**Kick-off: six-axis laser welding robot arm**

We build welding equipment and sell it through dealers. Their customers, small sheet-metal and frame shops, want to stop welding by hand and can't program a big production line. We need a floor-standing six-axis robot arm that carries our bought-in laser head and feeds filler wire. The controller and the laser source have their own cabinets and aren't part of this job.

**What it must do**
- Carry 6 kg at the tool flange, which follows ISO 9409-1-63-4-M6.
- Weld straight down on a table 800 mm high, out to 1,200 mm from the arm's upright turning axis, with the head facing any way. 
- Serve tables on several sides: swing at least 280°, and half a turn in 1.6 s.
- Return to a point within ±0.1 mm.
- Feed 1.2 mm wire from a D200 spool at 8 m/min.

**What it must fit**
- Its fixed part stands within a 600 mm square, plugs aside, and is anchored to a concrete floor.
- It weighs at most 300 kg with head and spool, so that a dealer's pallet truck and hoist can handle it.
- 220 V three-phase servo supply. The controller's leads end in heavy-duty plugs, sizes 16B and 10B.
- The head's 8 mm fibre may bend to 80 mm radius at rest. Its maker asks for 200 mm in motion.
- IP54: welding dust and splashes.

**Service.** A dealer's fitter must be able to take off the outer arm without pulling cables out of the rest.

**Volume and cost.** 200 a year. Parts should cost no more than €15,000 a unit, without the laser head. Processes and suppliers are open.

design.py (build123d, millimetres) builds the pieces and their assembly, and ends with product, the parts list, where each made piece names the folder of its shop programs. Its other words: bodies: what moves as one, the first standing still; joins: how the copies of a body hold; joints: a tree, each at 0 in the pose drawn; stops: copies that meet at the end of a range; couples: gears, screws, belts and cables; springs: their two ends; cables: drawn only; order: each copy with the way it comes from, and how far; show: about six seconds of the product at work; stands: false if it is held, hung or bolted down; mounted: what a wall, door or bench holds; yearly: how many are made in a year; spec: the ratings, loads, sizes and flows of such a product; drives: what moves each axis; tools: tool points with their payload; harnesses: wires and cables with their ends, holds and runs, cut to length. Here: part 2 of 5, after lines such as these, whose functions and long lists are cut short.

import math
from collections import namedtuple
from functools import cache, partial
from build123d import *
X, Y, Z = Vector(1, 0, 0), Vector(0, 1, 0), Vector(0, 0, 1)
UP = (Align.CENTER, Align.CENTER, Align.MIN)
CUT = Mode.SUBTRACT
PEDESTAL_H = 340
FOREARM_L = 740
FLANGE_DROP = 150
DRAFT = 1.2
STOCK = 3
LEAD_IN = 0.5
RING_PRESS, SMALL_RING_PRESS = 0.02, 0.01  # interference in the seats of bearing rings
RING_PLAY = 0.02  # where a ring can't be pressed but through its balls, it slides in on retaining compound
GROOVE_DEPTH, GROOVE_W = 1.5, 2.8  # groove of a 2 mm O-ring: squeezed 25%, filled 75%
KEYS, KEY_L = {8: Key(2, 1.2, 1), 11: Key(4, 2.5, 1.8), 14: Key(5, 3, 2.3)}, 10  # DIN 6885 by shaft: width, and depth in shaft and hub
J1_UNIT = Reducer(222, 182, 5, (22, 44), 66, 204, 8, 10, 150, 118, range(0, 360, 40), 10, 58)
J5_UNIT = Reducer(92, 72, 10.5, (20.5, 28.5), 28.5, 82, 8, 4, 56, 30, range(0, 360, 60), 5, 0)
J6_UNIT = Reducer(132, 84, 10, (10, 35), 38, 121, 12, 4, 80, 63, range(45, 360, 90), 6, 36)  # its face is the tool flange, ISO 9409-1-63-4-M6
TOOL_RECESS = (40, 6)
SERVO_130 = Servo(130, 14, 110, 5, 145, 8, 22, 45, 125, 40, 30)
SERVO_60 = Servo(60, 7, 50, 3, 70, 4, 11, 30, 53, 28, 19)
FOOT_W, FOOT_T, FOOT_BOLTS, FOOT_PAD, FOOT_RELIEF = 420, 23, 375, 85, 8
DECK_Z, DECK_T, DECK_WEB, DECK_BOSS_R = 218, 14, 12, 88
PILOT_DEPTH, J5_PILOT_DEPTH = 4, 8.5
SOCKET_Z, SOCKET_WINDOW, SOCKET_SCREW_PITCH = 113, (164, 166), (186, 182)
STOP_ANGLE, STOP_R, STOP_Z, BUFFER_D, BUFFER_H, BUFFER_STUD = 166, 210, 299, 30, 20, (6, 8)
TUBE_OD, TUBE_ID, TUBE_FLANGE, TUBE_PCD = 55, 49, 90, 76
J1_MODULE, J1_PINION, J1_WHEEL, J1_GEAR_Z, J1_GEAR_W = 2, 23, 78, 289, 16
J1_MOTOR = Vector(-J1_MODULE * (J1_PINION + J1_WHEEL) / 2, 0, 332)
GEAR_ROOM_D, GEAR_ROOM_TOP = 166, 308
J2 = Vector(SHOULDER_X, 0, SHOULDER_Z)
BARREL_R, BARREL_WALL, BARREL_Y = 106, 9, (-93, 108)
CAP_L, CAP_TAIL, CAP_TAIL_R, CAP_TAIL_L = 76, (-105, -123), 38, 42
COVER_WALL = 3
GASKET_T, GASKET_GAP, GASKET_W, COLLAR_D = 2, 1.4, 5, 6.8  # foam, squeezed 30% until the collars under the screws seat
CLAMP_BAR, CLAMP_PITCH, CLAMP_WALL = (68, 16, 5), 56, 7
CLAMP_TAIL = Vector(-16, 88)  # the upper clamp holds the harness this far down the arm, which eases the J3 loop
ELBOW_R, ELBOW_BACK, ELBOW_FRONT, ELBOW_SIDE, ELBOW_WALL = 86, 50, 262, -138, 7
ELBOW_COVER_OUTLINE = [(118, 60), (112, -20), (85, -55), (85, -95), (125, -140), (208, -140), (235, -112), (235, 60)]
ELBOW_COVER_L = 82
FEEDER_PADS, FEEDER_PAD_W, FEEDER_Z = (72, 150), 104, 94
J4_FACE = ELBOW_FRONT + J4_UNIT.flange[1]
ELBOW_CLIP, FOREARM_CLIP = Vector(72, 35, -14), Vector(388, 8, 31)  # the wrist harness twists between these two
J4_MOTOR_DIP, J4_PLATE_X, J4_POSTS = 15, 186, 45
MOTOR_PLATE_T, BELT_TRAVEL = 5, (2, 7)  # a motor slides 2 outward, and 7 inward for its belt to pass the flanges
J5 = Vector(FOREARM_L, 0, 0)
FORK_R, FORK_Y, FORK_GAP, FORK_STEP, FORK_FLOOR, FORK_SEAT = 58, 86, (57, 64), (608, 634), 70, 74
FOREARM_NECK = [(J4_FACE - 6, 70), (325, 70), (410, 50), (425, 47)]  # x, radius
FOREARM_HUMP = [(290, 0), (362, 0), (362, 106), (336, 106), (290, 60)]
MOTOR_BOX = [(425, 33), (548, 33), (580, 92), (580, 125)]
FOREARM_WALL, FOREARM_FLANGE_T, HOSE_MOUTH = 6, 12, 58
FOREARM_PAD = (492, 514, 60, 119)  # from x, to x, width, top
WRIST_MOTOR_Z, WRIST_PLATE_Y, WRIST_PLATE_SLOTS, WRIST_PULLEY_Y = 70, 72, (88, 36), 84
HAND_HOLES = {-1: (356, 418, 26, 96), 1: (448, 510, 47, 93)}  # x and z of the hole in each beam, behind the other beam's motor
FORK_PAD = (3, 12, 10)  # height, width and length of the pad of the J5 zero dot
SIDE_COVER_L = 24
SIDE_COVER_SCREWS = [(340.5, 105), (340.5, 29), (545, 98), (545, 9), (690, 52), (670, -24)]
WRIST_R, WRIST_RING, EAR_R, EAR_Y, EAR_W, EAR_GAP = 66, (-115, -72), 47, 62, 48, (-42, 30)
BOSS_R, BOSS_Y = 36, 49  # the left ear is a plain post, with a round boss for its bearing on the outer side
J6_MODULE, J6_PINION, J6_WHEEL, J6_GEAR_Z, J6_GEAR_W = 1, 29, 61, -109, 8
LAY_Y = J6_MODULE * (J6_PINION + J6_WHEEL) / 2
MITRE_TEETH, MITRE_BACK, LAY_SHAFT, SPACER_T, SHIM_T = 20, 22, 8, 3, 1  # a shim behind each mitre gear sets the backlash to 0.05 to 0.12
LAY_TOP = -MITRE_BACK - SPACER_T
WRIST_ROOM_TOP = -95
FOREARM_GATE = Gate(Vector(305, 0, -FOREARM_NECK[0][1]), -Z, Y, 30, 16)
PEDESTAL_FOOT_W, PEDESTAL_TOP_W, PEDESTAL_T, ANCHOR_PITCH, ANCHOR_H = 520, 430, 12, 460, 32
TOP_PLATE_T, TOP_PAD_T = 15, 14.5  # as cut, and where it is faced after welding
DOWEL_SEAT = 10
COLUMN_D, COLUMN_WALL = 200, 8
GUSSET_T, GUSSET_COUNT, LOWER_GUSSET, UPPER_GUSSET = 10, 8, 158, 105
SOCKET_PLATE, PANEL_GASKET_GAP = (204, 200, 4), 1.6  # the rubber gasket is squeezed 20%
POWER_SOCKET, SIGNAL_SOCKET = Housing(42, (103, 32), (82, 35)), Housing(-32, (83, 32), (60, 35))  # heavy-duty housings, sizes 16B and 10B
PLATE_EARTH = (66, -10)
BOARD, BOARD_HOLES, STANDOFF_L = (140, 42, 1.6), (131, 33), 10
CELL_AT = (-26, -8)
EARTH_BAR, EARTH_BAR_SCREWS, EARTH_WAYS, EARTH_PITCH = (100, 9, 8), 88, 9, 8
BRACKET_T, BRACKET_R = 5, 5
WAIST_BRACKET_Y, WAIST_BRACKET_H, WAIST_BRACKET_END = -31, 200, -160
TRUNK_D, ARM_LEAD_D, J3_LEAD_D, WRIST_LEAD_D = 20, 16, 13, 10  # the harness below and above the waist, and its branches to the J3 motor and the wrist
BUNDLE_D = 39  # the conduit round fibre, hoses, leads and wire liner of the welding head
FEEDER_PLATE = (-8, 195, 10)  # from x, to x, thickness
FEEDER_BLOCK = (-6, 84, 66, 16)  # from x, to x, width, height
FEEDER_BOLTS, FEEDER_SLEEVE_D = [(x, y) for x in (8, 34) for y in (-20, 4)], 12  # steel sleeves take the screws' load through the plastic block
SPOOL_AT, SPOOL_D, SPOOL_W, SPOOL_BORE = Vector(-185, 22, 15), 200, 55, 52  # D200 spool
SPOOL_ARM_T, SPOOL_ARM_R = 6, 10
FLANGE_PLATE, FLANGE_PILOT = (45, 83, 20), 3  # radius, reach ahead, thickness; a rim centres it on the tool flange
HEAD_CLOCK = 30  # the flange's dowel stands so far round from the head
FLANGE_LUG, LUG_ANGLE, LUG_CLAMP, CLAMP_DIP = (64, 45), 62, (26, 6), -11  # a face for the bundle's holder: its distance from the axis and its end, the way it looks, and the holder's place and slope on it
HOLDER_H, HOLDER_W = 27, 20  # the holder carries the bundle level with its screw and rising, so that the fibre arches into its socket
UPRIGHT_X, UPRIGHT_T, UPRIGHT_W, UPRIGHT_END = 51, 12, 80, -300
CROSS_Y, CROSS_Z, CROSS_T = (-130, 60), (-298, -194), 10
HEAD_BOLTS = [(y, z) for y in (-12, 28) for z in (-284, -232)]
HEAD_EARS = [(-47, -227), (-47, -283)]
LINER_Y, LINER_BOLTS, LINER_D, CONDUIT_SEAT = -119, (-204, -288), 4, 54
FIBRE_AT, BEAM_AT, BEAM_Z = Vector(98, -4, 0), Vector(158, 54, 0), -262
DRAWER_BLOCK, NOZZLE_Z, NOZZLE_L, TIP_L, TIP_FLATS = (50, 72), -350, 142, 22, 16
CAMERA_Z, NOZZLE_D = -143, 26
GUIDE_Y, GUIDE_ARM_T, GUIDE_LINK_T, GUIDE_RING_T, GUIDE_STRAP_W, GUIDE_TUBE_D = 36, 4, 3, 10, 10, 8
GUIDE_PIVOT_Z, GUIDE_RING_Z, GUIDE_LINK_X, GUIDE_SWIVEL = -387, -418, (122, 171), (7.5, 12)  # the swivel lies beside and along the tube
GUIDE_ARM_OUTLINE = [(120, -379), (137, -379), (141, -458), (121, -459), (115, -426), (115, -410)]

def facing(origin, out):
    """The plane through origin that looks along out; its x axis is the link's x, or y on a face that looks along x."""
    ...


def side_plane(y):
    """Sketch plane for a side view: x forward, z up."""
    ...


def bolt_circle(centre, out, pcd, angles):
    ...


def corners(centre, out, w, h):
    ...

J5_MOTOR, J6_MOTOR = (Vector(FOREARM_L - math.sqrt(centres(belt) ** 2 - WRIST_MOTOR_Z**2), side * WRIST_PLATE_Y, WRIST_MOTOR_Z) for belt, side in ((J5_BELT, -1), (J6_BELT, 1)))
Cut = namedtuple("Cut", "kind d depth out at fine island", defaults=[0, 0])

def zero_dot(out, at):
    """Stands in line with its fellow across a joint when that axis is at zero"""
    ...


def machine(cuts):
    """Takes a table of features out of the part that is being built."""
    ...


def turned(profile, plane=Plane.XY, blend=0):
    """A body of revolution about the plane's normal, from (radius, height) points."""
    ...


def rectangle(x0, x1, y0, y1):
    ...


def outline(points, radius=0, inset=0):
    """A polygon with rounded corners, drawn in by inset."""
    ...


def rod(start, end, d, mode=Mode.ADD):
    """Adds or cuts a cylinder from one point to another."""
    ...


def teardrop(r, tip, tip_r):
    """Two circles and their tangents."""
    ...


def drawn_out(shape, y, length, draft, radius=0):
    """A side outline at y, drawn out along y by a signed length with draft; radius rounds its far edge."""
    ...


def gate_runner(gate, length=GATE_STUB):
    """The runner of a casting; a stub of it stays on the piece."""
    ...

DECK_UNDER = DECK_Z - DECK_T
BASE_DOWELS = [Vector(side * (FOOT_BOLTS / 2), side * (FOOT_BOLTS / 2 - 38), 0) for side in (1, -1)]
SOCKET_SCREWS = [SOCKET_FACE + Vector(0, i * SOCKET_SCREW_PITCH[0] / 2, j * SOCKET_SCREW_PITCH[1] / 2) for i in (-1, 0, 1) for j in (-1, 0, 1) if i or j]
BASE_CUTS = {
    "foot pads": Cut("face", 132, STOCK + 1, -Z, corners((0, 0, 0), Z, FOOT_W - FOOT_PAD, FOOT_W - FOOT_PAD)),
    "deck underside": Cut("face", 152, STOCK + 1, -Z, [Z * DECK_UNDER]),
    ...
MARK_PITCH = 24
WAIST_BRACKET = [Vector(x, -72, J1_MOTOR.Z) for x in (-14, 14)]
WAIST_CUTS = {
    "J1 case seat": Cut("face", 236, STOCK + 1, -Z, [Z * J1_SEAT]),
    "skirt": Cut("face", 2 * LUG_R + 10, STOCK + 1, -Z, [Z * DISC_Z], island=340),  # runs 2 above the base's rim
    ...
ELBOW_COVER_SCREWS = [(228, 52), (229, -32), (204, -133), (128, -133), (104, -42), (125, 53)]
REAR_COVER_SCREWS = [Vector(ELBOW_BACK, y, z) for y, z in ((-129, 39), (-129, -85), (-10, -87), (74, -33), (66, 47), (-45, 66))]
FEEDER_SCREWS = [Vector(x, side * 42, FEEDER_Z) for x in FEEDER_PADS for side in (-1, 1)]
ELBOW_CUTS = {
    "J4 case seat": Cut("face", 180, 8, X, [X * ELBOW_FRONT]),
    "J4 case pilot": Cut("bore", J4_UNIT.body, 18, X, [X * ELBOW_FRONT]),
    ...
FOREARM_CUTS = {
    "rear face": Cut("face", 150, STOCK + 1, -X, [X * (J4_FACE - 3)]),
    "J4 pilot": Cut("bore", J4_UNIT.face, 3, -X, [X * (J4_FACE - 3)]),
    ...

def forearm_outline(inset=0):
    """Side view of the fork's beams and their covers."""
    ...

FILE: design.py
@cache
def fork_gap():
    """The space between the beams, ahead of and below the motor box."""
    narrow, wide = FORK_GAP
    edge = [(MOTOR_BOX[0][0] - 5, narrow), (FORK_STEP[0], narrow), (FORK_STEP[1], wide), (FOREARM_L + 100, wide)]
    with BuildPart() as gap:
        extrude(outline(edge + [(x, -y) for x, y in edge[::-1]]), 150, both=True)
        extrude(side_plane(0) * outline([*MOTOR_BOX, (FOREARM_L + 90, 125), (FOREARM_L + 90, -90), (MOTOR_BOX[0][0], -90)], 5), 100, both=True, mode=Mode.INTERSECT)
    return gap.part


@cache
def forearm_skin():
    spread = FORK_Y * math.tan(math.radians(DRAFT))
    with BuildPart() as forearm:
        add([drawn_out(forearm_outline(-spread), 0, side * (FORK_Y + STOCK), DRAFT) for side in (-1, 1)])
        add(fork_gap(), mode=CUT)
        add(turned([(0, FOREARM_NECK[0][0]), *[(r, x) for x, r in FOREARM_NECK], (0, FOREARM_NECK[-1][0])], facing((0, 0, 0), X)))
        extrude(side_plane(0) * outline(FOREARM_HUMP, 10), 46, both=True, taper=3)
        high, wide, long = FORK_PAD
        extrude(side_plane(-FORK_GAP[1]) * outline(rectangle(FOREARM_L + FORK_R - 4, FOREARM_L + FORK_R + high + 0.1, -wide / 2, wide / 2), 2), long, taper=DRAFT)
        start, end, width, top = FOREARM_PAD
        extrude(side_plane(0) * outline([(start, 100), (end, 100), (end, top), (start, top)], 3), width / 2, both=True, taper=DRAFT)
        for side, motor in ((-1, J5_MOTOR), (1, J6_MOTOR)):
            with BuildPart(mode=CUT):  # belt pocket
                add(drawn_out(forearm_outline(5), side * (FORK_Y + STOCK), side * (FORK_FLOOR - FORK_Y - STOCK), 2))
                for x, z in SIDE_COVER_SCREWS:
                    add(turned([(0, 0), (6.5, 0), (5.5, 25), (0, 25)], facing((x, side * (FORK_FLOOR - 1), z), Y * side)), mode=CUT)
                for p in corners(motor, Y, *WRIST_PLATE_SLOTS):
                    add(turned([(0, -4), (6.5, -4), (6, 2), (0, 2)], facing(p, Y * side)), mode=CUT)
                add(turned([(0, -8), (47.5, -8), (46.5, STOCK), (0, STOCK)], facing(J5 + Y * side * FORK_SEAT, Y * side)), mode=CUT)
    return forearm.part


@cache
def forearm_room():
    """The hose passage, the motor box, the windows that the motors go in by, and the hand holes for their plugs."""
    inside = FORK_FLOOR - FOREARM_WALL - 1
    with BuildPart() as room:
        with BuildSketch(side_plane(0)):
            add(forearm_outline(FOREARM_WALL - 1))
            add(outline([(300, MOTOR_BOX[0][1]), *MOTOR_BOX[1:], (300, 125)], 0, FOREARM_WALL - 1), mode=Mode.INTERSECT)
        extrude(amount=inside, both=True)
        extrude(side_plane(0) * outline([(J4_FACE + 16, 20), (352, 20), (352, 98), (338, 98), (J4_FACE + 16, 58)], 5), 39, both=True)
        extrude(side_plane(0) * outline(rectangle(345, 419, 20, 45)), 33, both=True)
        extrude(side_plane(0) * outline(rectangle(372, 419, HAND_HOLES[-1][2], 45), 4), inside)  # way of the leads, round the J6 motor's tail
        start, end, width, top = FOREARM_PAD
        extrude(side_plane(0) * outline(rectangle(start, end, 95, top), 2, FOREARM_WALL - 1), width / 2 - FOREARM_WALL + 1, both=True)  # the pad on top is cored
        back = J4_FACE + FOREARM_FLANGE_T
        add(turned([(0, J4_FACE - 35), (23, J4_FACE - 35), (23, back), (58, back), (63, back + 5), (63, 324), (43.5, 408), (42, 419), (HOSE_MOUTH / 2, 419), (HOSE_MOUTH / 2, 428), (0, 428)], facing((0, 0, 0), X)))
        for side, motor in ((-1, J5_MOTOR), (1, J6_MOTOR)):
            with BuildSketch(facing((motor.X + 2.5, side * (inside - 2), motor.Z), Y * side)):
                RectangleRounded(72, 63, 6)
            extrude(amount=45)
            extrude(side_plane(side * (inside - 2)) * outline(rectangle(*HAND_HOLES[side]), 10), -side * 45)
            rod(J5 + Y * side * 60, J5 + Y * side * 106, J5_UNIT.body - 2 * STOCK)
        extrude(side_plane(FOREARM_CLIP.Y) * outline(rectangle(FOREARM_CLIP.X - 7, 419, FOREARM_CLIP.Z - 6, FOREARM_CLIP.Z + 6)), -12, mode=CUT)  # lug of the harness clip
    return room.part


def make_forearm():
    with BuildPart() as forearm:
        add([forearm_skin(), gate_runner(FOREARM_GATE)])
        add(forearm_room(), mode=CUT)
        machine(FOREARM_CUTS)
    return forearm.part


# ---- Wrist body
WRIST_FACE = Z * WRIST_RING[0]
LAY_AT = Vector(0, LAY_Y, WRIST_ROOM_TOP)
WRIST_CUTS = {
    "J5 pilot": Cut("bore", J5_UNIT.face, J5_PILOT_DEPTH, -Y, [Y * -EAR_Y]),
    "J5 screws": Cut("tap through", J5_UNIT.face_screw, EAR_Y - J5_PILOT_DEPTH + EAR_GAP[0], -Y, bolt_circle(Y * (J5_PILOT_DEPTH - EAR_Y), Y, J5_UNIT.face_pcd, J5_UNIT.face_angles)),
    "support bearing seat": Cut("bore", 52 - RING_PRESS, 7, Y, [Y * EAR_Y]),
    "trunnion relief": Cut("pocket", 47, 1, Y, [Y * (EAR_Y - 7)]),
    "mitre room": Cut("pocket", 35, 20.5, Y, [Vector(0, EAR_Y - 8, -5.5)]),  # closed toward the window
    "J5 zero dot": zero_dot(-Y, Vector(0, -EAR_Y, -FORK_R - FORK_PAD[0] - 3)),
    "J6 zero dot": zero_dot(-X, Vector(-WRIST_R, 0, WRIST_RING[0] + 4)),
    "J6 case seat": Cut("face", 140, 8, -Z, [WRIST_FACE]),
    "J6 case pilot": Cut("bore", J6_UNIT.body, WRIST_ROOM_TOP - WRIST_RING[0], -Z, [WRIST_FACE]),
    "pinion room": Cut("pocket", 33, WRIST_ROOM_TOP - WRIST_RING[0], -Z, [WRIST_FACE + Y * LAY_Y]),
    "tube seat": Cut("bore", 35, 26, -Z, [Z * WRIST_ROOM_TOP]),
    "lay shaft bearings": Cut("bore", 19 + RING_PLAY, LAY_TOP - WRIST_ROOM_TOP, -Z, [LAY_AT]),
    "lay shaft way": Cut("drill", 14.5, 8, -Z, [Vector(0, LAY_Y, LAY_TOP)]),
    "sleeve screw": Cut("tap through", 4, 8, Y, [Vector(0, EAR_Y, -64)]),
    "J6 case screws": Cut("tap", 4, 12, -Z, bolt_circle(WRIST_FACE, Z, J6_UNIT.pcd, J6_UNIT.count)),
}


@cache
def wrist_skin():
    low, top = WRIST_RING
    with BuildPart() as wrist:
        rod(Z * (low - STOCK - 2), Z * BOSS_R, 2 * WRIST_R)
        stem = [(EAR_W / 2, BOSS_R - 1), (EAR_W / 2, top), (WRIST_R + 10, top - 2), (WRIST_R + 10, low - 20)]
        with BuildSketch(side_plane(0)) as side_view:
            add(outline(stem + [(-x, z) for x, z in stem[::-1]]))
            fillet(side_view.vertices().group_by(Axis.Y)[-2], 4)
            fillet(side_view.vertices().group_by(Axis.Y)[-1], EAR_W / 2 - 0.5)
        extrude(amount=80, both=True, mode=Mode.INTERSECT)
        rod(Y * -70, Y * -30, 2 * EAR_R)
        add(turned([(0, BOSS_Y - 5), (EAR_W / 2 - 2, BOSS_Y - 5), (BOSS_R, BOSS_Y), (BOSS_R, 70), (0, 70)], facing((0, 0, 0), Y), blend=2))
        front = facing((0, 0, 0), X)
        extrude(front * outline([(-66.5, low - STOCK - 1), (66.5, low - STOCK - 1), (66.5, 60), (-66.5, 60)]), 70, both=True, taper=DRAFT, mode=Mode.INTERSECT)
        for side in (-1, 1):  # the opening between the ears
            extrude(front.offset(side * 70) * outline(rectangle(EAR_GAP[0] - 1.5, EAR_GAP[1] + 1.5, top - 3, 70), 2.5), -side * 70, taper=DRAFT, mode=CUT)
    return wrist.part


def make_wrist_body():
    with BuildPart() as wrist:
        add(wrist_skin())
        with Locations(*[(0, side * (EAR_Y + 5), WRIST_RING[1] + 4) for side in (-1, 1)]):  # milled outer faces of the ears
            Box(2 * WRIST_R, 10, 2 * WRIST_R, align=UP, mode=CUT)
        machine(WRIST_CUTS)
    return wrist.part


# ---- Covers: body gives the outer form, or the hollow when it is drawn in by a wall
COVER_EAR, COVER_HOLE, COVER_DRAFT, NOTCH_W, NOTCH_BOSS_R = 3.5, 4.8, 1, 9, 7.2
GLAND_EDGE = [Vector(x, ELBOW_SIDE, z) for x, z in ELBOW_COVER_OUTLINE[3:5]]  # the side of the elbow cover that looks at J3
GLAND_OUT = (GLAND_EDGE[0] - GLAND_EDGE[1]).cross(Y).normalized().rotate(Axis((0, 0, 0), GLAND_EDGE[0] - GLAND_EDGE[1]), COVER_DRAFT)
GLAND_AT = Plane(GLAND_EDGE[0], x_dir=GLAND_EDGE[1] - GLAND_EDGE[0], z_dir=GLAND_OUT).from_local_coords((27, 57))
GLAND_HOLE = Cut("drill", 25, COVER_WALL + 1, GLAND_OUT, [GLAND_AT])


def cap_body(wall):
    r, end = BARREL_R - wall, CAP_L - wall
    seat = Plane(J2 + Y * BARREL_Y[1], x_dir=X, z_dir=-Y)
    with BuildPart() as body:
        extrude(seat * teardrop(r - 8, CAP_TAIL, CAP_TAIL_R - wall), wall - CAP_TAIL_L, taper=COVER_DRAFT)
        fillet(body.edges().group_by(Axis.Y)[-1], 12 - wall)
        add(turned([(0, -20), (r + 0.35, -20), (r - 0.9, end - 24 + wall / 2), (r - 24, end), (0, end)], facing(seat.origin, Y), 12 - wall))
        split(bisect_by=seat, keep=Keep.BOTTOM)
        middles = [(edge, seat.to_local_coords(edge @ 0.5)) for edge in body.edges()]
        fillet([edge for edge, p in middles if abs(math.hypot(p.X, p.Y) - r) < 1.2 and p.X < r / 2 and wall - CAP_TAIL_L - 1 < p.Z < -1], COVER_WALL + wall)  # where the tail meets the drum
    return body.part


def elbow_cover_body(wall):
    return drawn_out(outline(ELBOW_COVER_OUTLINE, 10 - wall, wall), ELBOW_SIDE, wall - ELBOW_COVER_L, COVER_DRAFT, 6 - wall)


def side_cover_body(side, wall):
    return drawn_out(forearm_outline(wall), side * FORK_Y, side * (SIDE_COVER_L - wall), COVER_DRAFT, 9 - wall)


Cover = namedtuple("Cover", "body screws length collar", defaults=[GASKET_GAP])
SHOULDER_CAP = Cover(cap_body, WAIST_CUTS["cap screws"], CAP_L, 0)
ELBOW_COVER = Cover(elbow_cover_body, ELBOW_CUTS["side cover screws"], ELBOW_COVER_L)
RIGHT_COVER = Cover(partial(side_cover_body, -1), FOREARM_CUTS["J5 cover screws"], SIDE_COVER_L)
LEFT_COVER = Cover(partial(side_cover_body, 1), FOREARM_CUTS["J6 cover screws"], SIDE_COVER_L)


def ear_planes(cover):
    """A plane on the rim at each screw, with x toward the nearest side."""
    rim = cover.body(0).faces().sort_by(Axis((0, 0, 0), cover.screws.out))[0].outer_wire()
    return [Plane(p, x_dir=rim.closest_points(Vertex(p))[0] - p, z_dir=cover.screws.out) for p in cover.screws.at]


def cover_outside(cover):
    """The outer form, with the notches along its side that the screws go down."""
    with BuildPart() as outside:
        add(cover.body(0))
        for ear in ear_planes(cover):
            with BuildPart(mode=Mode.PRIVATE) as notch:
                with BuildSketch(Plane((8, 0, COVER_EAR))):
                    SlotCenterToCenter(16, NOTCH_W)
                extrude(amount=cover.length, taper=-COVER_DRAFT)
            add(ear * notch.part, mode=CUT)
    return outside.part


def moulded(cover, cuts=None):
    spread = cover.length * math.tan(math.radians(COVER_DRAFT))
    with BuildPart() as shell:
        add(cover_outside(cover))
        with BuildPart(mode=CUT):
            add(cover.body(COVER_WALL))
            for ear in ear_planes(cover):
                add(turned([(0, -1), (NOTCH_BOSS_R, -1), (NOTCH_BOSS_R + spread, cover.length), (0, cover.length)], ear), mode=CUT)
        feet = [p - cover.screws.out * cover.collar for p in cover.screws.at]
        if cover.collar:
            add([turned([(0, 0), (COLLAR_D / 2 - 0.1, 0), (COLLAR_D / 2, cover.collar), (0, cover.collar + 1)], facing(p, cover.screws.out)) for p in feet])
        machine({"screws": Cut("drill", COVER_HOLE, COVER_EAR + cover.collar, -cover.screws.out, feet), **(cuts or {})})
    return shell.part


def make_shoulder_cap():
    return moulded(SHOULDER_CAP)


def make_elbow_cover():
    return moulded(ELBOW_COVER, {"gland": GLAND_HOLE})


def make_right_cover():
    return moulded(RIGHT_COVER)


def make_left_cover():
    return moulded(LEFT_COVER)


def gasket(rim, opening, screws):
    with BuildPart() as foam:
        with BuildSketch():
            add(rim)
            add(opening, mode=CUT)
            with Locations(*screws):
                Circle(COLLAR_D / 2 + 3)
                Circle(COLLAR_D / 2, mode=CUT)
        extrude(amount=GASKET_T)
    return foam.part


def make_elbow_gasket():
    return gasket(outline(ELBOW_COVER_OUTLINE, 10), outline(ELBOW_COVER_OUTLINE, 10 - GASKET_W, GASKET_W), ELBOW_COVER_SCREWS)


@cache
def make_forearm_gasket():
    return gasket(forearm_outline(), forearm_outline(GASKET_W), SIDE_COVER_SCREWS)


def make_panel_gasket():
    with BuildPart() as sheet:
        with BuildSketch():
            add(socket_blank())
            RectangleRounded(*SOCKET_WINDOW, 12, mode=CUT)
        extrude(amount=GASKET_T)
    return sheet.part


# ---- Pedestal. Its two large plates, like the castings, have their edges dressed by hand before they are painted
def square_plate(width, t, d, holes):
    with BuildPart() as plate:
        with BuildSketch():
            RectangleRounded(width, width, 6)
            Circle(COLUMN_D / 4, mode=CUT)  # vent of the column
        extrude(amount=t)
        for p in holes:
            rod(p, p - Z * t, d, CUT)
    return plate.part


ANCHORS = corners(Z * PEDESTAL_T, Z, ANCHOR_PITCH, ANCHOR_PITCH)
TOP_FIXTURE = bolt_circle(Z * TOP_PLATE_T, Z, 150, 8)
PEDESTAL_TOP_CUTS = {"pads": Cut("face", 140, 1, Z, [p + Z * TOP_PAD_T for p in BASE_CUTS["foot pads"].at]),
                     "dowel seats": Cut("bore", 10 - RING_PRESS, DOWEL_SEAT, Z, [p + Z * TOP_PAD_T for p in BASE_DOWELS]),
                     "punch holes": Cut("drill", 5, TOP_PAD_T, Z, [p + Z * TOP_PAD_T for p in BASE_DOWELS]),
                     "base bolts": Cut("tap through", 14, TOP_PAD_T, Z, corners(Z * TOP_PAD_T, Z, FOOT_BOLTS, FOOT_BOLTS))}


def make_pedestal_foot():
    return square_plate(PEDESTAL_FOOT_W, PEDESTAL_T, 14, ANCHORS)


def make_pedestal_top():
    with BuildPart() as plate:
        add(square_plate(PEDESTAL_TOP_W, TOP_PLATE_T, 8, TOP_FIXTURE))
        machine(PEDESTAL_TOP_CUTS)
    return plate.part


def tube(od, bore, start, end):
    return turned([(bore / 2, start), (od / 2, start), (od / 2, end), (bore / 2, end)])


def make_column():
    return tube(COLUMN_D, COLUMN_D - 2 * COLUMN_WALL, PEDESTAL_T, PEDESTAL_H - TOP_PAD_T)


def gusset(leg):
    with BuildPart() as rib:
        extrude(outline([(8, 0), (leg, 0), (leg, 5), (5, leg), (0, leg), (0, 8)]), GUSSET_T)
    return rib.part


@cache
def make_lower_gusset():
    return gusset(LOWER_GUSSET)


@cache
def make_upper_gusset():
    return gusset(UPPER_GUSSET)


# ---- Sheet metal
def angle_bracket(flange, leg, span, t=BRACKET_T, r=BRACKET_R):
    """A flange on z = 0 toward -y, and a leg that stands up with its outer face on y = 0; span is the bend's extent in x."""
    with BuildPart() as bracket:
        extrude(flange, t)
        extrude(Plane.XZ * leg, t)
        with BuildSketch(Plane.YZ.offset(span[0])):
            with Locations((-t - r, t + r)):
                Circle(t + r)
                Circle(r, mode=CUT)
                Rectangle(t + r, t + r, align=(Align.MIN, Align.MAX), mode=Mode.INTERSECT)
        extrude(amount=span[1] - span[0])
    return bracket.part


def pierced(shape, d, points):
    with BuildSketch() as blank:
        add(shape)
        with Locations(*points):
            Circle(d / 2, mode=CUT)
    return blank.sketch


def tab(half, root, end):
    """A strip from a bend to a free end with clipped corners."""
    clip = math.copysign(4, end - root)
    return outline([(-half, root), (half, root), (half, end - clip), (half - 4, end), (4 - half, end), (-half, end - clip)])


def clip_reach(d):
    """From the middle of a P-clip's loop to its screw, and to the face that it stands on."""
    return d / 2 + 7, d / 2 + 2.3


BEND = BRACKET_T + BRACKET_R
WAIST_BRACKET_CUTS = {"upper clip screw": Cut("tap through", 5, BRACKET_T, Y, [Vector(clip_reach(TRUNK_D)[0] - 2, 0, WAIST_BRACKET_H - 10)]),
                      "outer clip screw": Cut("tap through", 5, BRACKET_T, Z, [Vector(14, WAIST_BRACKET_END - WAIST_BRACKET_Y + 10, BRACKET_T)])}


def make_waist_bracket():
    flange = pierced(tab(24, -BEND, WAIST_BRACKET_END - WAIST_BRACKET_Y), 6.6, [(p.X, p.Y - WAIST_BRACKET_Y) for p in WAIST_BRACKET])
    with BuildPart() as bracket:
        add(angle_bracket(flange, tab(24, BEND, WAIST_BRACKET_H), (-24, 24)))
        machine(WAIST_BRACKET_CUTS)
    return bracket.part


CLAMP_BAR_CUTS = {"screws": Cut("tap through", 5, CLAMP_BAR[2], Z, [Vector(side * CLAMP_PITCH / 2, 0, CLAMP_BAR[2]) for side in (-1, 1)]),
                  "clip screw": Cut("tap through", 5, CLAMP_BAR[2], Z, [Vector(clip_reach(ARM_LEAD_D)[0], 0, CLAMP_BAR[2])])}
CLAMP_PLATE_CUTS = CLAMP_BAR_CUTS | {"clip screw": CLAMP_BAR_CUTS["clip screw"]._replace(at=[CLAMP_TAIL + Z * CLAMP_BAR[2]])}


def make_clamp_bar():
    """Is clipped to the harness on the bench, drawn into the arm with it, and screwed from outside."""
    with BuildPart() as bar:
        with BuildSketch():
            RectangleRounded(*CLAMP_BAR[:2], 3)
        extrude(amount=CLAMP_BAR[2])
        machine(CLAMP_BAR_CUTS)
    return bar.part


def make_clamp_plate():
    half, edge, t = CLAMP_BAR[0] / 2, CLAMP_BAR[1] / 2, CLAMP_BAR[2]
    with BuildPart() as plate:
        extrude(outline([(-half, -edge), (half, -edge), (half, edge), (CLAMP_TAIL.X + 8, CLAMP_TAIL.Y + edge), (CLAMP_TAIL.X - 14, CLAMP_TAIL.Y + edge), (-half, edge)], 3), t)
        machine(CLAMP_PLATE_CUTS)
    return plate.part


SPOOL_ARM_CUTS = {"screws": Cut("drill", 6.6, SPOOL_ARM_T, -Z, [Vector(-x, y - SPOOL_AT.Y - SPOOL_ARM_T) for x, y in FEEDER_BOLTS])}


def make_spool_arm():
    """Drawn upside down: it hangs under the feeder plate."""
    bend, hub = SPOOL_ARM_T + SPOOL_ARM_R, Vector(-SPOOL_AT.X, FEEDER_Z - SPOOL_AT.Z)
    leg = outline([(-44, bend), (6, bend), (6, 22), (hub.X + 8, hub.Y - 22), (hub.X + 22, hub.Y - 8), (hub.X + 22, hub.Y + 10), (hub.X + 10, hub.Y + 22), (-14, 66), (-44, 40)])
    with BuildPart() as arm:
        add(angle_bracket(outline(rectangle(-44, 6, -58, -bend)), pierced(leg, 11, [hub]), (-44, 6), SPOOL_ARM_T, SPOOL_ARM_R))
        machine(SPOOL_ARM_CUTS)
    return arm.part


HOUSINGS = (POWER_SOCKET, SIGNAL_SOCKET)
SOCKET_PLATE_CUTS = {"socket screws": Cut("tap through", 4, SOCKET_PLATE[2], Z, [p for h in HOUSINGS for p in corners((0, h.y, SOCKET_PLATE[2]), Z, *h.holes)]),
                     "earth screw": Cut("tap through", 5, SOCKET_PLATE[2], Z, [Vector(*PLATE_EARTH, SOCKET_PLATE[2])])}


def socket_blank():
    with BuildSketch() as blank:
        RectangleRounded(*SOCKET_PLATE[:2], 6)
        with Locations(*[(p.Y, p.Z - SOCKET_Z) for p in SOCKET_SCREWS]):
            Circle(5.5 / 2, mode=CUT)
    return blank.sketch


def make_socket_plate():
    with BuildPart() as plate:
        with BuildSketch():
            add(socket_blank())
            for housing in HOUSINGS:
                with Locations((0, housing.y)):
                    RectangleRounded(*housing.cutout, 2, mode=CUT)
        extrude(amount=SOCKET_PLATE[2])
        machine(SOCKET_PLATE_CUTS)
    return plate.part


REAR_COVER_T = 2


def make_rear_cover():
    with BuildPart() as cover:
        with BuildSketch() as blank:
            Circle(ELBOW_R)
            add(outline([(ELBOW_SIDE, -93), (0, -93), (0, 48), (ELBOW_SIDE, 48)]))
            fillet(blank.vertices(), 3)
            with Locations(*[(p.Y, p.Z) for p in REAR_COVER_SCREWS]):
                Circle(4.5 / 2, mode=CUT)
        extrude(amount=REAR_COVER_T)
    return cover.part


MOTOR_PLATE_CUTS = {"motor screws": Cut("tap through", 4, MOTOR_PLATE_T, Z, bolt_circle(Z * MOTOR_PLATE_T, Z, SERVO_60.pcd, 4))}


def motor_plate(ears, slots, d, inward, eyes):
    """The slots run along x. The belt is tensioned with a spring balance hooked into the eyes, and then the screws are tightened."""
    with BuildPart() as plate:
        with BuildSketch():
            RectangleRounded(62, 62, 6)
            RectangleRounded(*ears, 6)
            Circle(SERVO_60.pilot / 2 + 0.2, mode=CUT)
            with Locations(*[Vector(p) + inward * (BELT_TRAVEL[0] - BELT_TRAVEL[1]) / 2 for p in slots]):
                SlotCenterToCenter(sum(BELT_TRAVEL), d, mode=CUT)
            with Locations(*eyes):
                Circle(5 / 2, mode=CUT)
        extrude(amount=MOTOR_PLATE_T)
        machine(MOTOR_PLATE_CUTS)
    return plate.part


def make_roll_motor_plate():
    return motor_plate((30, 2 * J4_POSTS + 14), [(0, -J4_POSTS), (0, J4_POSTS)], 5.5, -X, [(6, -35), (6, 35)])


@cache
def make_wrist_motor_plate():
    return motor_plate((WRIST_PLATE_SLOTS[0] + 13, WRIST_PLATE_SLOTS[1] + 15), corners((0, 0, 0), Z, *WRIST_PLATE_SLOTS), 4.5, X, [(-42, 0)])


MARK = (16, MARK_PITCH + 10, 1.5)


@cache
def make_zero_mark():
    with BuildPart() as mark:
        extrude(pierced(outline(rectangle(-MARK[0] / 2, MARK[0] / 2, -MARK[1] / 2, MARK[1] / 2), 2), 3.4, [(0, -MARK_PITCH / 2), (0, MARK_PITCH / 2)]), MARK[2])
        with Locations((0, 0, MARK[2])):  # engraved line
            Box(MARK[0], 0.2, 0.6, mode=CUT)
    return mark.part


# ---- Turned pieces, as half sections
def bevelled(points, c=LEAD_IN):
    """The half section with a chamfer on each outside corner."""
    out = []
    for a, b, d in zip([points[-1], *points], points, [*points[1:], points[0]]):
        come, go = (Vector(b) - Vector(a)).normalized(), (Vector(d) - Vector(b)).normalized()
        out += [tuple(Vector(b) + v * c)[:2] for v in (-come, go)] if b[0] > 0 and come.cross(go).Z > 0.9 else [b]
    return out


def stepped(bore, *steps):
    """Half section of a shaft or sleeve from its bore, where it starts, and (diameter, up to) pairs."""
    z, points = steps[0], [(bore / 2, steps[0])]
    for d, end in steps[1:]:
        points, z = points + [(d / 2, z), (d / 2, end)], end
    return points + [(bore / 2, z)]


Spur = namedtuple("Spur", "module teeth start end")
J1_PINION_TEETH, J1_WHEEL_TEETH = Spur(J1_MODULE, J1_PINION, 0, J1_GEAR_W + 1), Spur(J1_MODULE, J1_WHEEL, 0, J1_GEAR_W)
J6_PINION_TEETH, J6_WHEEL_TEETH = (Spur(J6_MODULE, n, J6_GEAR_Z, J6_GEAR_Z + J6_GEAR_W) for n in (J6_PINION, J6_WHEEL))
BACKLASH, KEY_W, KEY_RISE, FLAT = 0.08, 6, 2.5, 0.5
CENTRE_PINION_D = 70
CENTRE_COLLAR_D = 75  # the keyway runs out through the collar under the bearing
TRUNNION_END = WRIST_PULLEY_Y - 1


def tip_d(gear):
    return gear.module * (gear.teeth + 2)


Groove = namedtuple("Groove", "d z w")

CABLE_TUBE_GROOVE = Groove(J1_UNIT.bore - 2 * GROOVE_DEPTH, DECK_T + 8, GROOVE_W)
WRIST_TUBE_GROOVE = Groove(33.5, TOOL_RECESS[1] + 7 - FLANGE_DROP, 2)  # a 1.5 mm O-ring, squeezed 17%, in which the flange turns
CABLE_TUBE = bevelled(stepped(TUBE_ID, -4, (TUBE_FLANGE, 0), (J1_UNIT.bore - 0.1, DECK_T + 14), (TUBE_OD, J1_MOTOR.Z + 3 - DECK_UNDER)), 0.4)
J1_PINION_BLANK = bevelled(stepped(SERVO_130.shaft, 0, (tip_d(J1_PINION_TEETH), J1_PINION_TEETH.end), (38, 33)), 0.4)
CENTRE_GEAR_BLANK = bevelled(stepped(CENTRE_PINION_D, 0, (tip_d(J1_WHEEL_TEETH), J1_GEAR_W), (CENTRE_COLLAR_D, GEAR_ROOM_TOP - J1_GEAR_Z)), 0.4)
ROLL_TUBE = bevelled(stepped(50, 0, (61.8, 3), (53.9, 98)), 0.4)
WRIST_TUBE = bevelled(stepped(31, TOOL_RECESS[1] + 1 - FLANGE_DROP, (J6_UNIT.bore - 0.4, WRIST_ROOM_TOP - 2), (38, WRIST_ROOM_TOP), (35.08, WRIST_RING[1] - 2)), 0.4)
WRIST_WHEEL_BLANK = bevelled(stepped(39, J6_WHEEL_TEETH.start, (tip_d(J6_WHEEL_TEETH), J6_WHEEL_TEETH.end)), 0.3)
LAY_SHAFT_BLANK = bevelled(stepped(0, J6_PINION_TEETH.start, (tip_d(J6_PINION_TEETH), J6_PINION_TEETH.end), (11, WRIST_ROOM_TOP), (LAY_SHAFT, -9)), 0.3)
CROSS_SHAFT = bevelled(stepped(0, LAY_Y + 9, (LAY_SHAFT, WRIST_PULLEY_Y + 20)))
BEARING_SLEEVE = bevelled(stepped(16, WRIST_ROOM_TOP + 6, (18.9, LAY_TOP - 6)), 0.3)
INNER_SLEEVE = stepped(8.5, WRIST_ROOM_TOP + 6, (11, LAY_TOP - 6))
SHAFT_SPACER = bevelled(stepped(8.2, 0, (11, SPACER_T)), 0.2)
JOURNAL_D = 39.99  # the support bearing floats on it: the J5 reducer alone sets the wrist's place
TRUNNION = bevelled([(15, EAR_Y - 7), (JOURNAL_D / 2, EAR_Y - 7), (JOURNAL_D / 2, FORK_GAP[1]), (J5_UNIT.body / 2 - 0.01, FORK_GAP[1]), (J5_UNIT.body / 2 - 0.01, FORK_SEAT),
                     (J5_UNIT.od / 2, FORK_SEAT), (J5_UNIT.od / 2, TRUNNION_END), (9, TRUNNION_END), (9, TRUNNION_END - 2), (11 - SMALL_RING_PRESS / 2, TRUNNION_END - 2), (11 - SMALL_RING_PRESS / 2, EAR_Y), (15, EAR_Y)])
Thread = namedtuple("Thread", "d pitch length")
TIP_THREAD, TUBE_THREAD, TIP_SPIGOT, TUBE_MOUTH = Thread(12, 1, 8), Thread(12, 1, 13), 10, (12.5, 3)
NOZZLE_TUBE = [(TUBE_MOUTH[0] / 2, -NOZZLE_L), (9, -NOZZLE_L), (NOZZLE_D / 2, -92), (NOZZLE_D / 2, -22), (14.5, -9), (22, -9), (22, -0.5), (21.5, 0), (10, 0), (10, -70), (5.5, -70),
               (5.5, TUBE_THREAD.length - NOZZLE_L), (6, TUBE_THREAD.length - NOZZLE_L), (6, TUBE_MOUTH[1] - NOZZLE_L), (TUBE_MOUTH[0] / 2, TUBE_MOUTH[1] - NOZZLE_L)]
NOZZLE_TIP = [(3, -TIP_L), (4, -TIP_L), (9, -5), (9, 0), (6, 0), (6, TIP_SPIGOT - 0.7), (5.3, TIP_SPIGOT), (4, TIP_SPIGOT), (4, -8), (3, -8)]  # the mouth passes a wobble of 4

CABLE_TUBE_CUTS = {"screws": Cut("drill", 5.5, 4, -Z, bolt_circle(Z * -4, Z, TUBE_PCD, 3))}
J1_PINION_CUTS = {"set screw": Cut("tap through", 5, 8.5, Y, [Vector(0, 19, 25)])}
WRIST_WHEEL_CUTS = {"screws": Cut("drill", 3.4, J6_GEAR_W, Z, bolt_circle(Z * J6_WHEEL_TEETH.end, Z, 46, 6))}
TRUNNION_CUTS = {"screws": Cut("drill", 4.5, TRUNNION_END - FORK_SEAT, Z, bolt_circle(Z * TRUNNION_END, Z, J5_UNIT.pcd, J5_UNIT.count))}
NOZZLE_CUTS = {"screws": Cut("drill", 3.4, 9, Z, bolt_circle((0, 0, 0), Z, 36, 4))}
LAY_FLATS = [(1 - MITRE_BACK, 9 - MITRE_BACK)]
CROSS_FLATS = [(LAY_Y + MITRE_BACK - 9, LAY_Y + MITRE_BACK - 1), (WRIST_PULLEY_Y, WRIST_PULLEY_Y + 8)]
MITRE_KEY = MITRE_BACK - SHIM_T - KEY_L / 2 - 0.5
LAY_KEYS = [facing(Vector(0, KEYS[LAY_SHAFT].shaft - LAY_SHAFT / 2, -MITRE_KEY), -Y)]  # the floors of the keyseats
CROSS_KEYS = [facing(Vector(0, LAY_SHAFT / 2 - KEYS[LAY_SHAFT].shaft, z), Y) for z in (LAY_Y + MITRE_KEY, WRIST_PULLEY_Y + KEY_L)]


@cache
def make_key():
    with BuildPart() as key:
        with BuildSketch():
            SlotOverall(KEY_L, KEYS[LAY_SHAFT].w, rotation=90)
        extrude(amount=KEYS[LAY_SHAFT].w)
    return key.part


def small_key(d, start, end):
    """Adds the key that a bought shaft comes with, on +y."""
    key = KEYS[d]
    block((-key.w / 2, key.w / 2), (d / 2 - key.shaft, d / 2 - key.shaft + key.w), (start, end))


def small_keyway(d, side=1):
    """Cuts the keyway of a bought hub, on +y or -y."""
    key = KEYS[d]
    block((-key.w / 2, key.w / 2), sorted((0, side * (d / 2 + key.hub))), (-50, 50), mode=CUT)


def spur_outline(gear):
    """Involute teeth of 20 degrees, the first one on +x."""
    pitch = gear.module * gear.teeth / 2
    base, root, tip = pitch * math.cos(math.radians(20)), pitch - 1.25 * gear.module, pitch + 1.1 * gear.module
    involute = lambda r: math.tan(a := math.acos(min(base / r, 1))) - a
    half = lambda r: (math.pi * gear.module / 2 - BACKLASH) / (2 * pitch) + involute(pitch) - involute(r)
    polar = lambda r, a: Vector(r * math.cos(a), r * math.sin(a))
    low, step, edges = max(base, root), 2 * math.pi / gear.teeth, []
    for k in range(gear.teeth):
        for side in (-1, 1):
            edges.append(Edge.make_three_point_arc(*[polar(r, k * step + side * half(r)) for r in (low, pitch, tip)]))
            if low > root:
                edges.append(Edge.make_line(*[polar(r, k * step + side * half(low)) for r in (root, low)]))
        edges.append(Edge.make_line(polar(tip, k * step - half(tip)), polar(tip, k * step + half(tip))))
        edges.append(Edge.make_line(polar(root, k * step + half(low)), polar(root, (k + 1) * step - half(low))))
    return Face(Wire(edges))


def lathe_piece(profile, cuts=None, teeth=None, keyed=0, flats=(), groove=None, keys=()):
    with BuildPart() as piece:
        add(turned(profile))
        if groove:
            add(tube(groove.d + 8, groove.d, groove.z - groove.w / 2, groove.z + groove.w / 2), mode=CUT)
        if teeth:
            with BuildSketch(Plane.XY.offset(teeth.start)):
                Circle(tip_d(teeth) / 2 + 2)
                add(spur_outline(teeth), mode=CUT)
            extrude(amount=teeth.end - teeth.start, mode=CUT)
        if keyed:  # DIN 6885 keyway
            Box(keyed / 2 + KEY_RISE + 0.3, KEY_W, 100, align=(Align.MIN, Align.CENTER, Align.CENTER), mode=CUT)
        for start, end in flats:
            with Locations((LAY_SHAFT / 2 - FLAT, 0, start)):
                Box(2, LAY_SHAFT, end - start, align=(Align.MIN, Align.CENTER, Align.MIN), mode=CUT)
        for seat in keys:
            add(seat.location * make_key(), mode=CUT)
        if cuts:
            machine(cuts)
    return piece.part


def make_cable_tube():
    return lathe_piece(CABLE_TUBE, CABLE_TUBE_CUTS, groove=CABLE_TUBE_GROOVE)


def make_waist_pinion():
    return lathe_piece(J1_PINION_BLANK, J1_PINION_CUTS, J1_PINION_TEETH, SERVO_130.shaft)


def make_centre_gear():
    return lathe_piece(CENTRE_GEAR_BLANK, None, J1_WHEEL_TEETH, CENTRE_PINION_D)


def make_roll_tube():
    return lathe_piece(ROLL_TUBE)


def make_wrist_tube():
    return lathe_piece(WRIST_TUBE, groove=WRIST_TUBE_GROOVE)


def make_wrist_wheel():
    return lathe_piece(WRIST_WHEEL_BLANK, WRIST_WHEEL_CUTS, J6_WHEEL_TEETH)


def make_lay_shaft():
    return lathe_piece(LAY_SHAFT_BLANK, None, J6_PINION_TEETH, flats=LAY_FLATS, keys=LAY_KEYS)


def make_cross_shaft():
    return lathe_piece(CROSS_SHAFT, flats=CROSS_FLATS, keys=CROSS_KEYS)


def make_bearing_sleeve():
    return lathe_piece(BEARING_SLEEVE)


def make_inner_sleeve():
    return lathe_piece(INNER_SLEEVE)


@cache
def make_shaft_spacer():
    return lathe_piece(SHAFT_SPACER)


def make_trunnion():
    return lathe_piece(TRUNNION, TRUNNION_CUTS)


def make_nozzle_tube():
    return lathe_piece(NOZZLE_TUBE, NOZZLE_CUTS)


def make_nozzle_tip():
    with BuildPart() as tip:
        add(turned(NOZZLE_TIP))
        with GridLocations(TIP_FLATS + 4, 1, 2, 1):  # spanner flats
            Box(4, 20, TIP_L, align=(Align.CENTER, Align.CENTER, Align.MAX), mode=CUT)
    return tip.part


# ---- Milled plates: each lies on z = 0
Slab = namedtuple("Slab", "points radius t cuts")


def through(d, t, points, kind="drill"):
    return Cut(kind, d, t, Z, [Vector(x, y, t) for x, y, *_ in points])


FLANGE_SCREWS = bolt_circle((0, 0, 0), Z, J6_UNIT.face_pcd, [HEAD_CLOCK + angle for angle in J6_UNIT.face_angles])
FLANGE_DOWEL, FLANGE_PLATE_T = X.rotate(Axis.Z, HEAD_CLOCK) * J6_UNIT.face_pcd / 2, FLANGE_PLATE[2] + FLANGE_PILOT
LUG_OUT = X.rotate(Axis.Z, LUG_ANGLE)
LUG_FACE = [(FLANGE_PLATE[1], (FLANGE_LUG[0] - FLANGE_PLATE[1] * LUG_OUT.X) / LUG_OUT.Y), tuple(Vector(FLANGE_LUG).rotate(Axis.Z, LUG_ANGLE))[:2]]
UPRIGHT_SCREWS = [Vector(UPRIGHT_X + UPRIGHT_T / 2, y, 0) for y in (-28, 0, 28)]
FEEDER_SLAB = Slab(rectangle(*FEEDER_PLATE[:2], -FEEDER_PAD_W / 2, FEEDER_PAD_W / 2), 4, FEEDER_PLATE[2],
                   {"screws": through(6.6, FEEDER_PLATE[2], FEEDER_SCREWS + FEEDER_BOLTS)})
BLOCK_SLAB = Slab(rectangle(*FEEDER_BLOCK[:2], -FEEDER_BLOCK[2] / 2, FEEDER_BLOCK[2] / 2), 4, FEEDER_BLOCK[3], {"sleeves": through(FEEDER_SLEEVE_D + 0.2, FEEDER_BLOCK[3], FEEDER_BOLTS)})
FLANGE_SLAB = Slab([(FLANGE_PLATE[1], -FLANGE_PLATE[0]), *LUG_FACE, (-FLANGE_PLATE[0], 22), (-FLANGE_PLATE[0], -22), (-22, -FLANGE_PLATE[0])], 6, FLANGE_PLATE_T,
                   {"pilot": Cut("bore", J6_UNIT.face, FLANGE_PILOT, Z, [Z * FLANGE_PLATE_T]), "flange screws": through(6.6, FLANGE_PLATE[2], FLANGE_SCREWS),
                    "dowel": through(6, FLANGE_PLATE[2], [FLANGE_DOWEL], "ream"), "upright screws": through(6.6, FLANGE_PLATE_T, UPRIGHT_SCREWS),
                    "counterbores": through(11, FLANGE_PLATE_T, UPRIGHT_SCREWS, "pocket")._replace(depth=6.5 + FLANGE_PILOT),
                    "clip screw": Cut("tap", 5, 10, LUG_OUT, [Vector(FLANGE_LUG[0], *LUG_CLAMP).rotate(Axis.Z, LUG_ANGLE)])})
UPRIGHT_SLAB = Slab(rectangle(-UPRIGHT_W / 2, UPRIGHT_W / 2, UPRIGHT_END, -FLANGE_PLATE[2]), 2, UPRIGHT_T,
                    {"screws": through(6.6, UPRIGHT_T, HEAD_BOLTS), "end screws": Cut("tap", 6, 18, Y, [Vector(p.Y, -FLANGE_PLATE[2], UPRIGHT_T / 2) for p in UPRIGHT_SCREWS])})
CROSS_SLAB = Slab(rectangle(*CROSS_Y, *CROSS_Z), 6, CROSS_T,
                  {"screws": through(6.6, CROSS_T, HEAD_BOLTS), "threads": through(5, CROSS_T, HEAD_EARS + [(LINER_Y, z) for z in LINER_BOLTS], "tap through")})
LINER_SLAB = Slab(rectangle(LINER_Y - 8, LINER_Y + 19, LINER_BOLTS[1] - 7, LINER_BOLTS[0] + 7), 3, 15,
                  {"screws": through(5.5, 15, [(LINER_Y, z) for z in LINER_BOLTS]), "set screw": Cut("tap through", 4, 5.5, Z, [Vector(LINER_Y + 11, LINER_BOLTS[1] + 10, 15)]),
                   "fitting": Cut("tap", 6, 8, Y, [Vector(LINER_Y + 11, LINER_BOLTS[0] + 7, 7.5)]), "liner way": Cut("drill", 5, 46, Y, [Vector(LINER_Y + 11, LINER_BOLTS[0] + 7, 7.5)]),
                   "conduit seat": Cut("blind", 6.2, CONDUIT_SEAT, -Y, [Vector(LINER_Y + 11, LINER_BOLTS[1] - 7, 7.5)])})


def milled(slab):
    with BuildPart() as plate:
        extrude(outline(slab.points, slab.radius), slab.t)
        machine(slab.cuts)
    return plate.part


def make_feeder_plate():
    return milled(FEEDER_SLAB)


def make_feeder_block():
    return milled(BLOCK_SLAB)


def make_flange_plate():
    return milled(FLANGE_SLAB)


def make_upright():
    return milled(UPRIGHT_SLAB)


def make_cross_plate():
    return milled(CROSS_SLAB)


def make_liner_holder():
    return milled(LINER_SLAB)


# ---- Wire guide
FOCUS = BEAM_AT + Z * (NOZZLE_Z - NOZZLE_L - TIP_L - 10)
GUIDE_INLET = Vector(119, BEAM_AT.Y, -441)
GUIDE_AIM = (FOCUS - GUIDE_INLET).normalized()
GUIDE_PLANE = Plane((GUIDE_INLET.X, GUIDE_Y, GUIDE_INLET.Z), x_dir=GUIDE_AIM.cross(Y), z_dir=Y)  # the block's face on the arm, with y along the tube
GUIDE_SCREWS = [Vector(BEAM_AT.X - DRAWER_BLOCK[0] / 2, GUIDE_Y + GUIDE_STRAP_W / 2, NOZZLE_Z + z) for z in (14, 30)]
GUIDE_PIVOT = Vector(GUIDE_SCREWS[0].X - GUIDE_STRAP_W / 2, GUIDE_Y, GUIDE_PIVOT_Z)
GUIDE_KNOB = GUIDE_PLANE.from_local_coords(GUIDE_SWIVEL)
STRAP_SLAB = Slab(rectangle(GUIDE_Y, GUIDE_Y + GUIDE_STRAP_W, GUIDE_PIVOT_Z - 8, GUIDE_SCREWS[1].Z + 7), 2, GUIDE_STRAP_W,
                  {"screws": through(4.5, GUIDE_STRAP_W, [(p.Y, p.Z) for p in GUIDE_SCREWS]), "pivot": Cut("tap through", 5, GUIDE_STRAP_W, -X, [Vector(GUIDE_Y, GUIDE_PIVOT_Z, GUIDE_STRAP_W / 2)])})
GUIDE_BLOCK_SLAB = Slab(rectangle(-7, 12.5, 3, 30), 2, 29,
                        {"set screw": Cut("tap through", 4, 8, Z, [Vector(0, 20, 29)]), "tube way": Cut("drill", GUIDE_TUBE_D, 27, -Y, [Vector(0, 3, BEAM_AT.Y - GUIDE_Y)]),
                         "swivel": Cut("tap", 5, 10, -Z, [Vector(GUIDE_SWIVEL)])})
GUIDE_ARM_CUTS = {"link screw": through(4, GUIDE_ARM_T, [(GUIDE_LINK_X[0], GUIDE_RING_Z)], "tap through")}
RING_R, RING_LUG, RING_SLIT, RING_SEAT = 19, (36, 7), 2, BEAM_AT.Y - GUIDE_Y + GUIDE_ARM_T  # the lug's reach and half width
RING_SCREW = Vector(RING_LUG[0] - 7, 0, GUIDE_RING_T / 2)
GUIDE_RING_CUTS = {"clearance": Cut("drill", 4.5, RING_LUG[1] - RING_SLIT / 2, -Y, [RING_SCREW - Y * RING_LUG[1]]),
                   "clamp screw": Cut("tap through", 4, RING_LUG[1] - RING_SLIT / 2, -Y, [RING_SCREW + Y * RING_SLIT / 2]),
                   "link screw": Cut("tap", 4, 7, -Y, [Vector(GUIDE_LINK_X[1] - BEAM_AT.X, -RING_SEAT, GUIDE_RING_T / 2)])}


def make_guide_strap():
    return milled(STRAP_SLAB)


def make_guide_block():
    return milled(GUIDE_BLOCK_SLAB)


def make_guide_arm():
    with BuildPart() as arm:
        extrude(pierced(outline(GUIDE_ARM_OUTLINE, 6), 5.5, [(p.X, p.Z) for p in (GUIDE_PIVOT, GUIDE_KNOB)]), GUIDE_ARM_T)
        machine(GUIDE_ARM_CUTS)
    return arm.part


def make_guide_link():
    rear, front = GUIDE_LINK_X
    with BuildPart() as link:
        with BuildSketch():
            with Locations(((rear + front - 3) / 2, 0)):
                SlotCenterToCenter(front - rear + 3, 12)
            with Locations((rear, 0)):
                SlotCenterToCenter(6, 4.5, mode=CUT)
            with Locations((front, 0)):
                Circle(4.5 / 2, mode=CUT)
        extrude(amount=GUIDE_LINK_T)
    return link.part


def make_guide_ring():
    """A slit collar: the screw across its lugs draws it shut on the nozzle."""
    reach, half = RING_LUG
    seat = GUIDE_RING_CUTS["link screw"].at[0].X
    with BuildPart() as ring:
        with BuildSketch():
            Circle(RING_R)
            add(outline(rectangle(0, reach, -half, half), 2))
            add(outline(rectangle(seat - 7, seat + 7, -RING_SEAT, 0), 2))
            Circle(NOZZLE_D / 2, mode=CUT)
            Rectangle(2 * reach, RING_SLIT, align=(Align.MIN, Align.CENTER), mode=CUT)
        extrude(amount=GUIDE_RING_T)
        machine(GUIDE_RING_CUTS)
    return ring.part


def make_encoder_board():
    with BuildPart() as board:
        with BuildSketch():
            Rectangle(*BOARD[:2])
            with GridLocations(*BOARD_HOLES, 2, 2):
                Circle(3.2 / 2, mode=CUT)
            with Locations(*[Vector(CELL_AT) + peg for peg in ((2.75, 6), (49.23, -6))]):  # fixing holes of the cell holder
                Circle(2.6 / 2, mode=CUT)
        extrude(amount=BOARD[2])
    return board.part


# ---- Bought: standard parts
SOCKET_HEAD = {3: (5.5, 2.5), 4: (7, 3), 5: (8.5, 4), 6: (10, 5), 8: (13, 6), 10: (16, 8), 12: (18, 10), 14: (21, 12)}  # head, key
HEXAGON = {14: (21, 8.8)}  # across flats, head height
WASHER = {4: (4.3, 9, 0.8), 5: (5.3, 10, 1), 12: (13, 24, 2.5), 14: (15, 28, 2.5)}
LOCK_WASHER_T = 0.6
SEAL_GRIP, PLUG_GRIP = 0.15, 0.3  # by which a seal or plug is wider than its seat, each side


def hexagon(across, start, end, mode=Mode.ADD):
    with BuildSketch(Plane.XY.offset(start)) as section:
        RegularPolygon(across / 2, 6, major_radius=False)
    extrude(section.sketch, end - start, mode=mode)


def block(x, y, z, radius=0, mode=Mode.ADD):
    """A block between pairs of coordinates, with its upright edges rounded."""
    extrude(Plane.XY.offset(z[0]) * outline(rectangle(*x, *y), radius), z[1] - z[0], mode=mode)


@cache
def make_screw(standard, d, length):
    shank = [(0, -length), (0.4 * d, -length), (d / 2, 0.1 * d - length), (d / 2, 0)]
    with BuildPart() as screw:
        if standard == "ISO4762":
            head, key = SOCKET_HEAD[d]
            add(turned(shank + [(head / 2, 0), (head / 2, 0.9 * d), (head / 2 - 0.1 * d, d), (0, d)]))
            hexagon(key, 0.45 * d, d, CUT)
        elif standard == "ISO7380":
            add(turned(shank + [(0.95 * d, 0), (0.95 * d, 0.1 * d), (0.75 * d, 0.36 * d), (0.42 * d, 0.55 * d), (0, 0.55 * d)]))
            hexagon(0.5 * d + 0.5, 0.15 * d, d, CUT)
        elif standard == "ISO4026":
            add(turned(shank + [(0, 0)]))
            hexagon(d / 2, -0.4 * length, 0, CUT)
        else:
            add(turned(shank + [(0, 0)]))
            hexagon(HEXAGON[d][0], 0, HEXAGON[d][1])
    return screw.part


@cache
def make_washer(d):
    bore, od, t = WASHER[d]
    return tube(od, bore, 0, t)


@cache
def make_lock_washer():
    return tube(10, 5.3, 0, LOCK_WASHER_T)


@cache
def make_nut(d, across, height):
    with BuildPart() as nut:
        hexagon(across, 0, height)
        Hole(d / 2)
    return nut.part


@cache
def make_dowel(d, length):
    return turned(bevelled(stepped(0, 0, (d, length))))


def make_diamond_pin(d, length, land=1.5):
    """Clocks a flange that a pilot centres: its head bears on two lands along x only, so the distance from the pilot is free"""
    with BuildPart() as pin:
        add(turned(bevelled(stepped(0, 0, (d, length / 2)))))
        with BuildSketch(Plane.XY.offset(length / 2)):
            Polygon((d / 2, -land / 2), (d / 2, land / 2), (0, d / 3), (-d / 2, land / 2), (-d / 2, -land / 2), (0, -d / 3), align=None)
            Circle((d - RING_PLAY) / 2, mode=Mode.INTERSECT)
        extrude(amount=length / 2)
        add(turned([(d / 2 - 1, length), (d / 2, length - 1), (d / 2, length)]), mode=CUT)
    return pin.part


@cache
def make_floor_anchor():
    """Only what stands above the floor"""
    return turned(bevelled(stepped(0, 0, (12, ANCHOR_H)), 1))


@cache
def make_standoff():
    with BuildPart() as post:
        hexagon(5.5, 0, STANDOFF_L)
        rod(Z * -4, Z, 3)
        rod(Z * (STANDOFF_L - 7), Z * STANDOFF_L, 3, CUT)
    return post.part


@cache
def make_inner_ring(bore, od, width):
    return turned(bevelled(stepped(bore, 0, (bore + 0.32 * (od - bore), width)), 0.3))


@cache
def make_outer_ring(bore, od, width):
    return turned(bevelled(stepped(bore + 0.32 * (od - bore) + 0.1, 0, (od, width)), 0.3))


@cache
def make_o_ring(bore, cord=2):
    return Torus((bore + cord) / 2, cord / 2)


def make_lip_seal(bore, od, width):
    r, outer = bore / 2 - SEAL_GRIP, od / 2 + SEAL_GRIP
    return turned([(r + 1, width), (r + 1, 3.5), (r, 2.5), (r, 1.5), (r + 2.5, 1), (r + 2.5, width - 2), (outer - 1.5, width - 2), (outer - 1.5, 0), (outer, 0), (outer, width)])


@cache
def make_rubber_cap(d, height):
    r = d / 2 + PLUG_GRIP
    return turned([(0, 0), (r, 0), (r, height), (r - 1.5, height), (r - 1.5, 1.5), (0, 1.5)])


@cache
def make_buffer():
    d, length = BUFFER_STUD
    return turned(bevelled(stepped(0, -length, (d, 0), (BUFFER_D, BUFFER_H))))


@cache
def make_shim():
    return tube(11, LAY_SHAFT + 0.1, 0, SHIM_T)


@cache
def make_feeder_sleeve():
    return tube(FEEDER_SLEEVE_D, 6.4, 0, FEEDER_BLOCK[3])


FITTING_L = 18


def make_liner_fitting():
    """Push-in fitting that grips the liner and lets it pass through."""
    with BuildPart() as fitting:
        add(turned(stepped(0, -6, (6, 0), (9.5, FITTING_L - 3), (8, FITTING_L))))
        hexagon(10, 0, 8)
        Hole(LINER_D / 2 + 0.05)
    return fitting.part


def make_earth_bar():
    """The wires go in along y, and their screws stand on top."""
    length, width, height = EARTH_BAR
    with BuildPart() as bar:
        block((-length / 2, length / 2), (-width / 2, width / 2), (0, height))
        for k in range(EARTH_WAYS):
            x = (k - (EARTH_WAYS - 1) / 2) * EARTH_PITCH
            rod((x, -width, height / 2), (x, width, height / 2), 4.5, CUT)
            rod((x, 0, height), (x, 0, height + 4), 6)
        with GridLocations(EARTH_BAR_SCREWS, 1, 2, 1):
            Hole(4.5 / 2)
    return bar.part


@cache
def make_p_clip(d):
    """Rubber-lined clip: the screw at the origin, the loop along y."""
    reach, rise = clip_reach(d)
    with BuildPart() as clip:
        block((-reach, 6), (-6, 6), (0, 1.8))
        rod((-reach, -7, rise), (-reach, 7, rise), 2 * rise - 0.02)
        rod((-reach, -7, rise), (-reach, 7, rise), d, CUT)
        rod(-Z, Z * 2, 5.3, CUT)
    return clip.part


def make_bundle_holder():
    """Rubber-lined conduit holder: the screw at the origin, under the loop, which lies along y."""
    with BuildPart() as holder:
        block((-10, 10), (-HOLDER_W / 2, HOLDER_W / 2), (0, HOLDER_H))
        rod((0, -HOLDER_W / 2, HOLDER_H), (0, HOLDER_W / 2, HOLDER_H), 2 * clip_reach(BUNDLE_D)[1])
        rod((0, -HOLDER_W / 2, HOLDER_H), (0, HOLDER_W / 2, HOLDER_H), BUNDLE_D, CUT)
        rod(Z * 1.8, Z * 2 * HOLDER_H, 10, CUT)
        rod(-Z, Z * 2, 5.3, CUT)
    return holder.part


def make_gland(d, bore):
    with BuildPart() as gland:
        add(turned([(0, -10), (d / 2, -10), (d / 2, 9), (0.56 * d, 9), (0.56 * d, 22), (0.42 * d, 27), (0, 27)]))
        hexagon(1.2 * d, 0, 5)
        hexagon(1.2 * d, 9, 18)
        Hole(bore / 2)
    return gland.part


def make_conduit_fitting(d, conduit):
    with BuildPart() as fitting:
        add(turned([(0.36 * d, -10), (d / 2, -10), (d / 2, 0), (conduit / 2 + 2, 0), (conduit / 2 + 3.5, 5), (conduit / 2 + 3.5, 20), (conduit / 2 + 2, 22), (conduit / 2, 22), (conduit / 2, 4), (0.36 * d, 4)]))
        with PolarLocations(conduit / 2 + 4.5, 12):
            with Locations(Z * 6):
                Cylinder(2, 16, align=UP, mode=CUT)
    return fitting.part
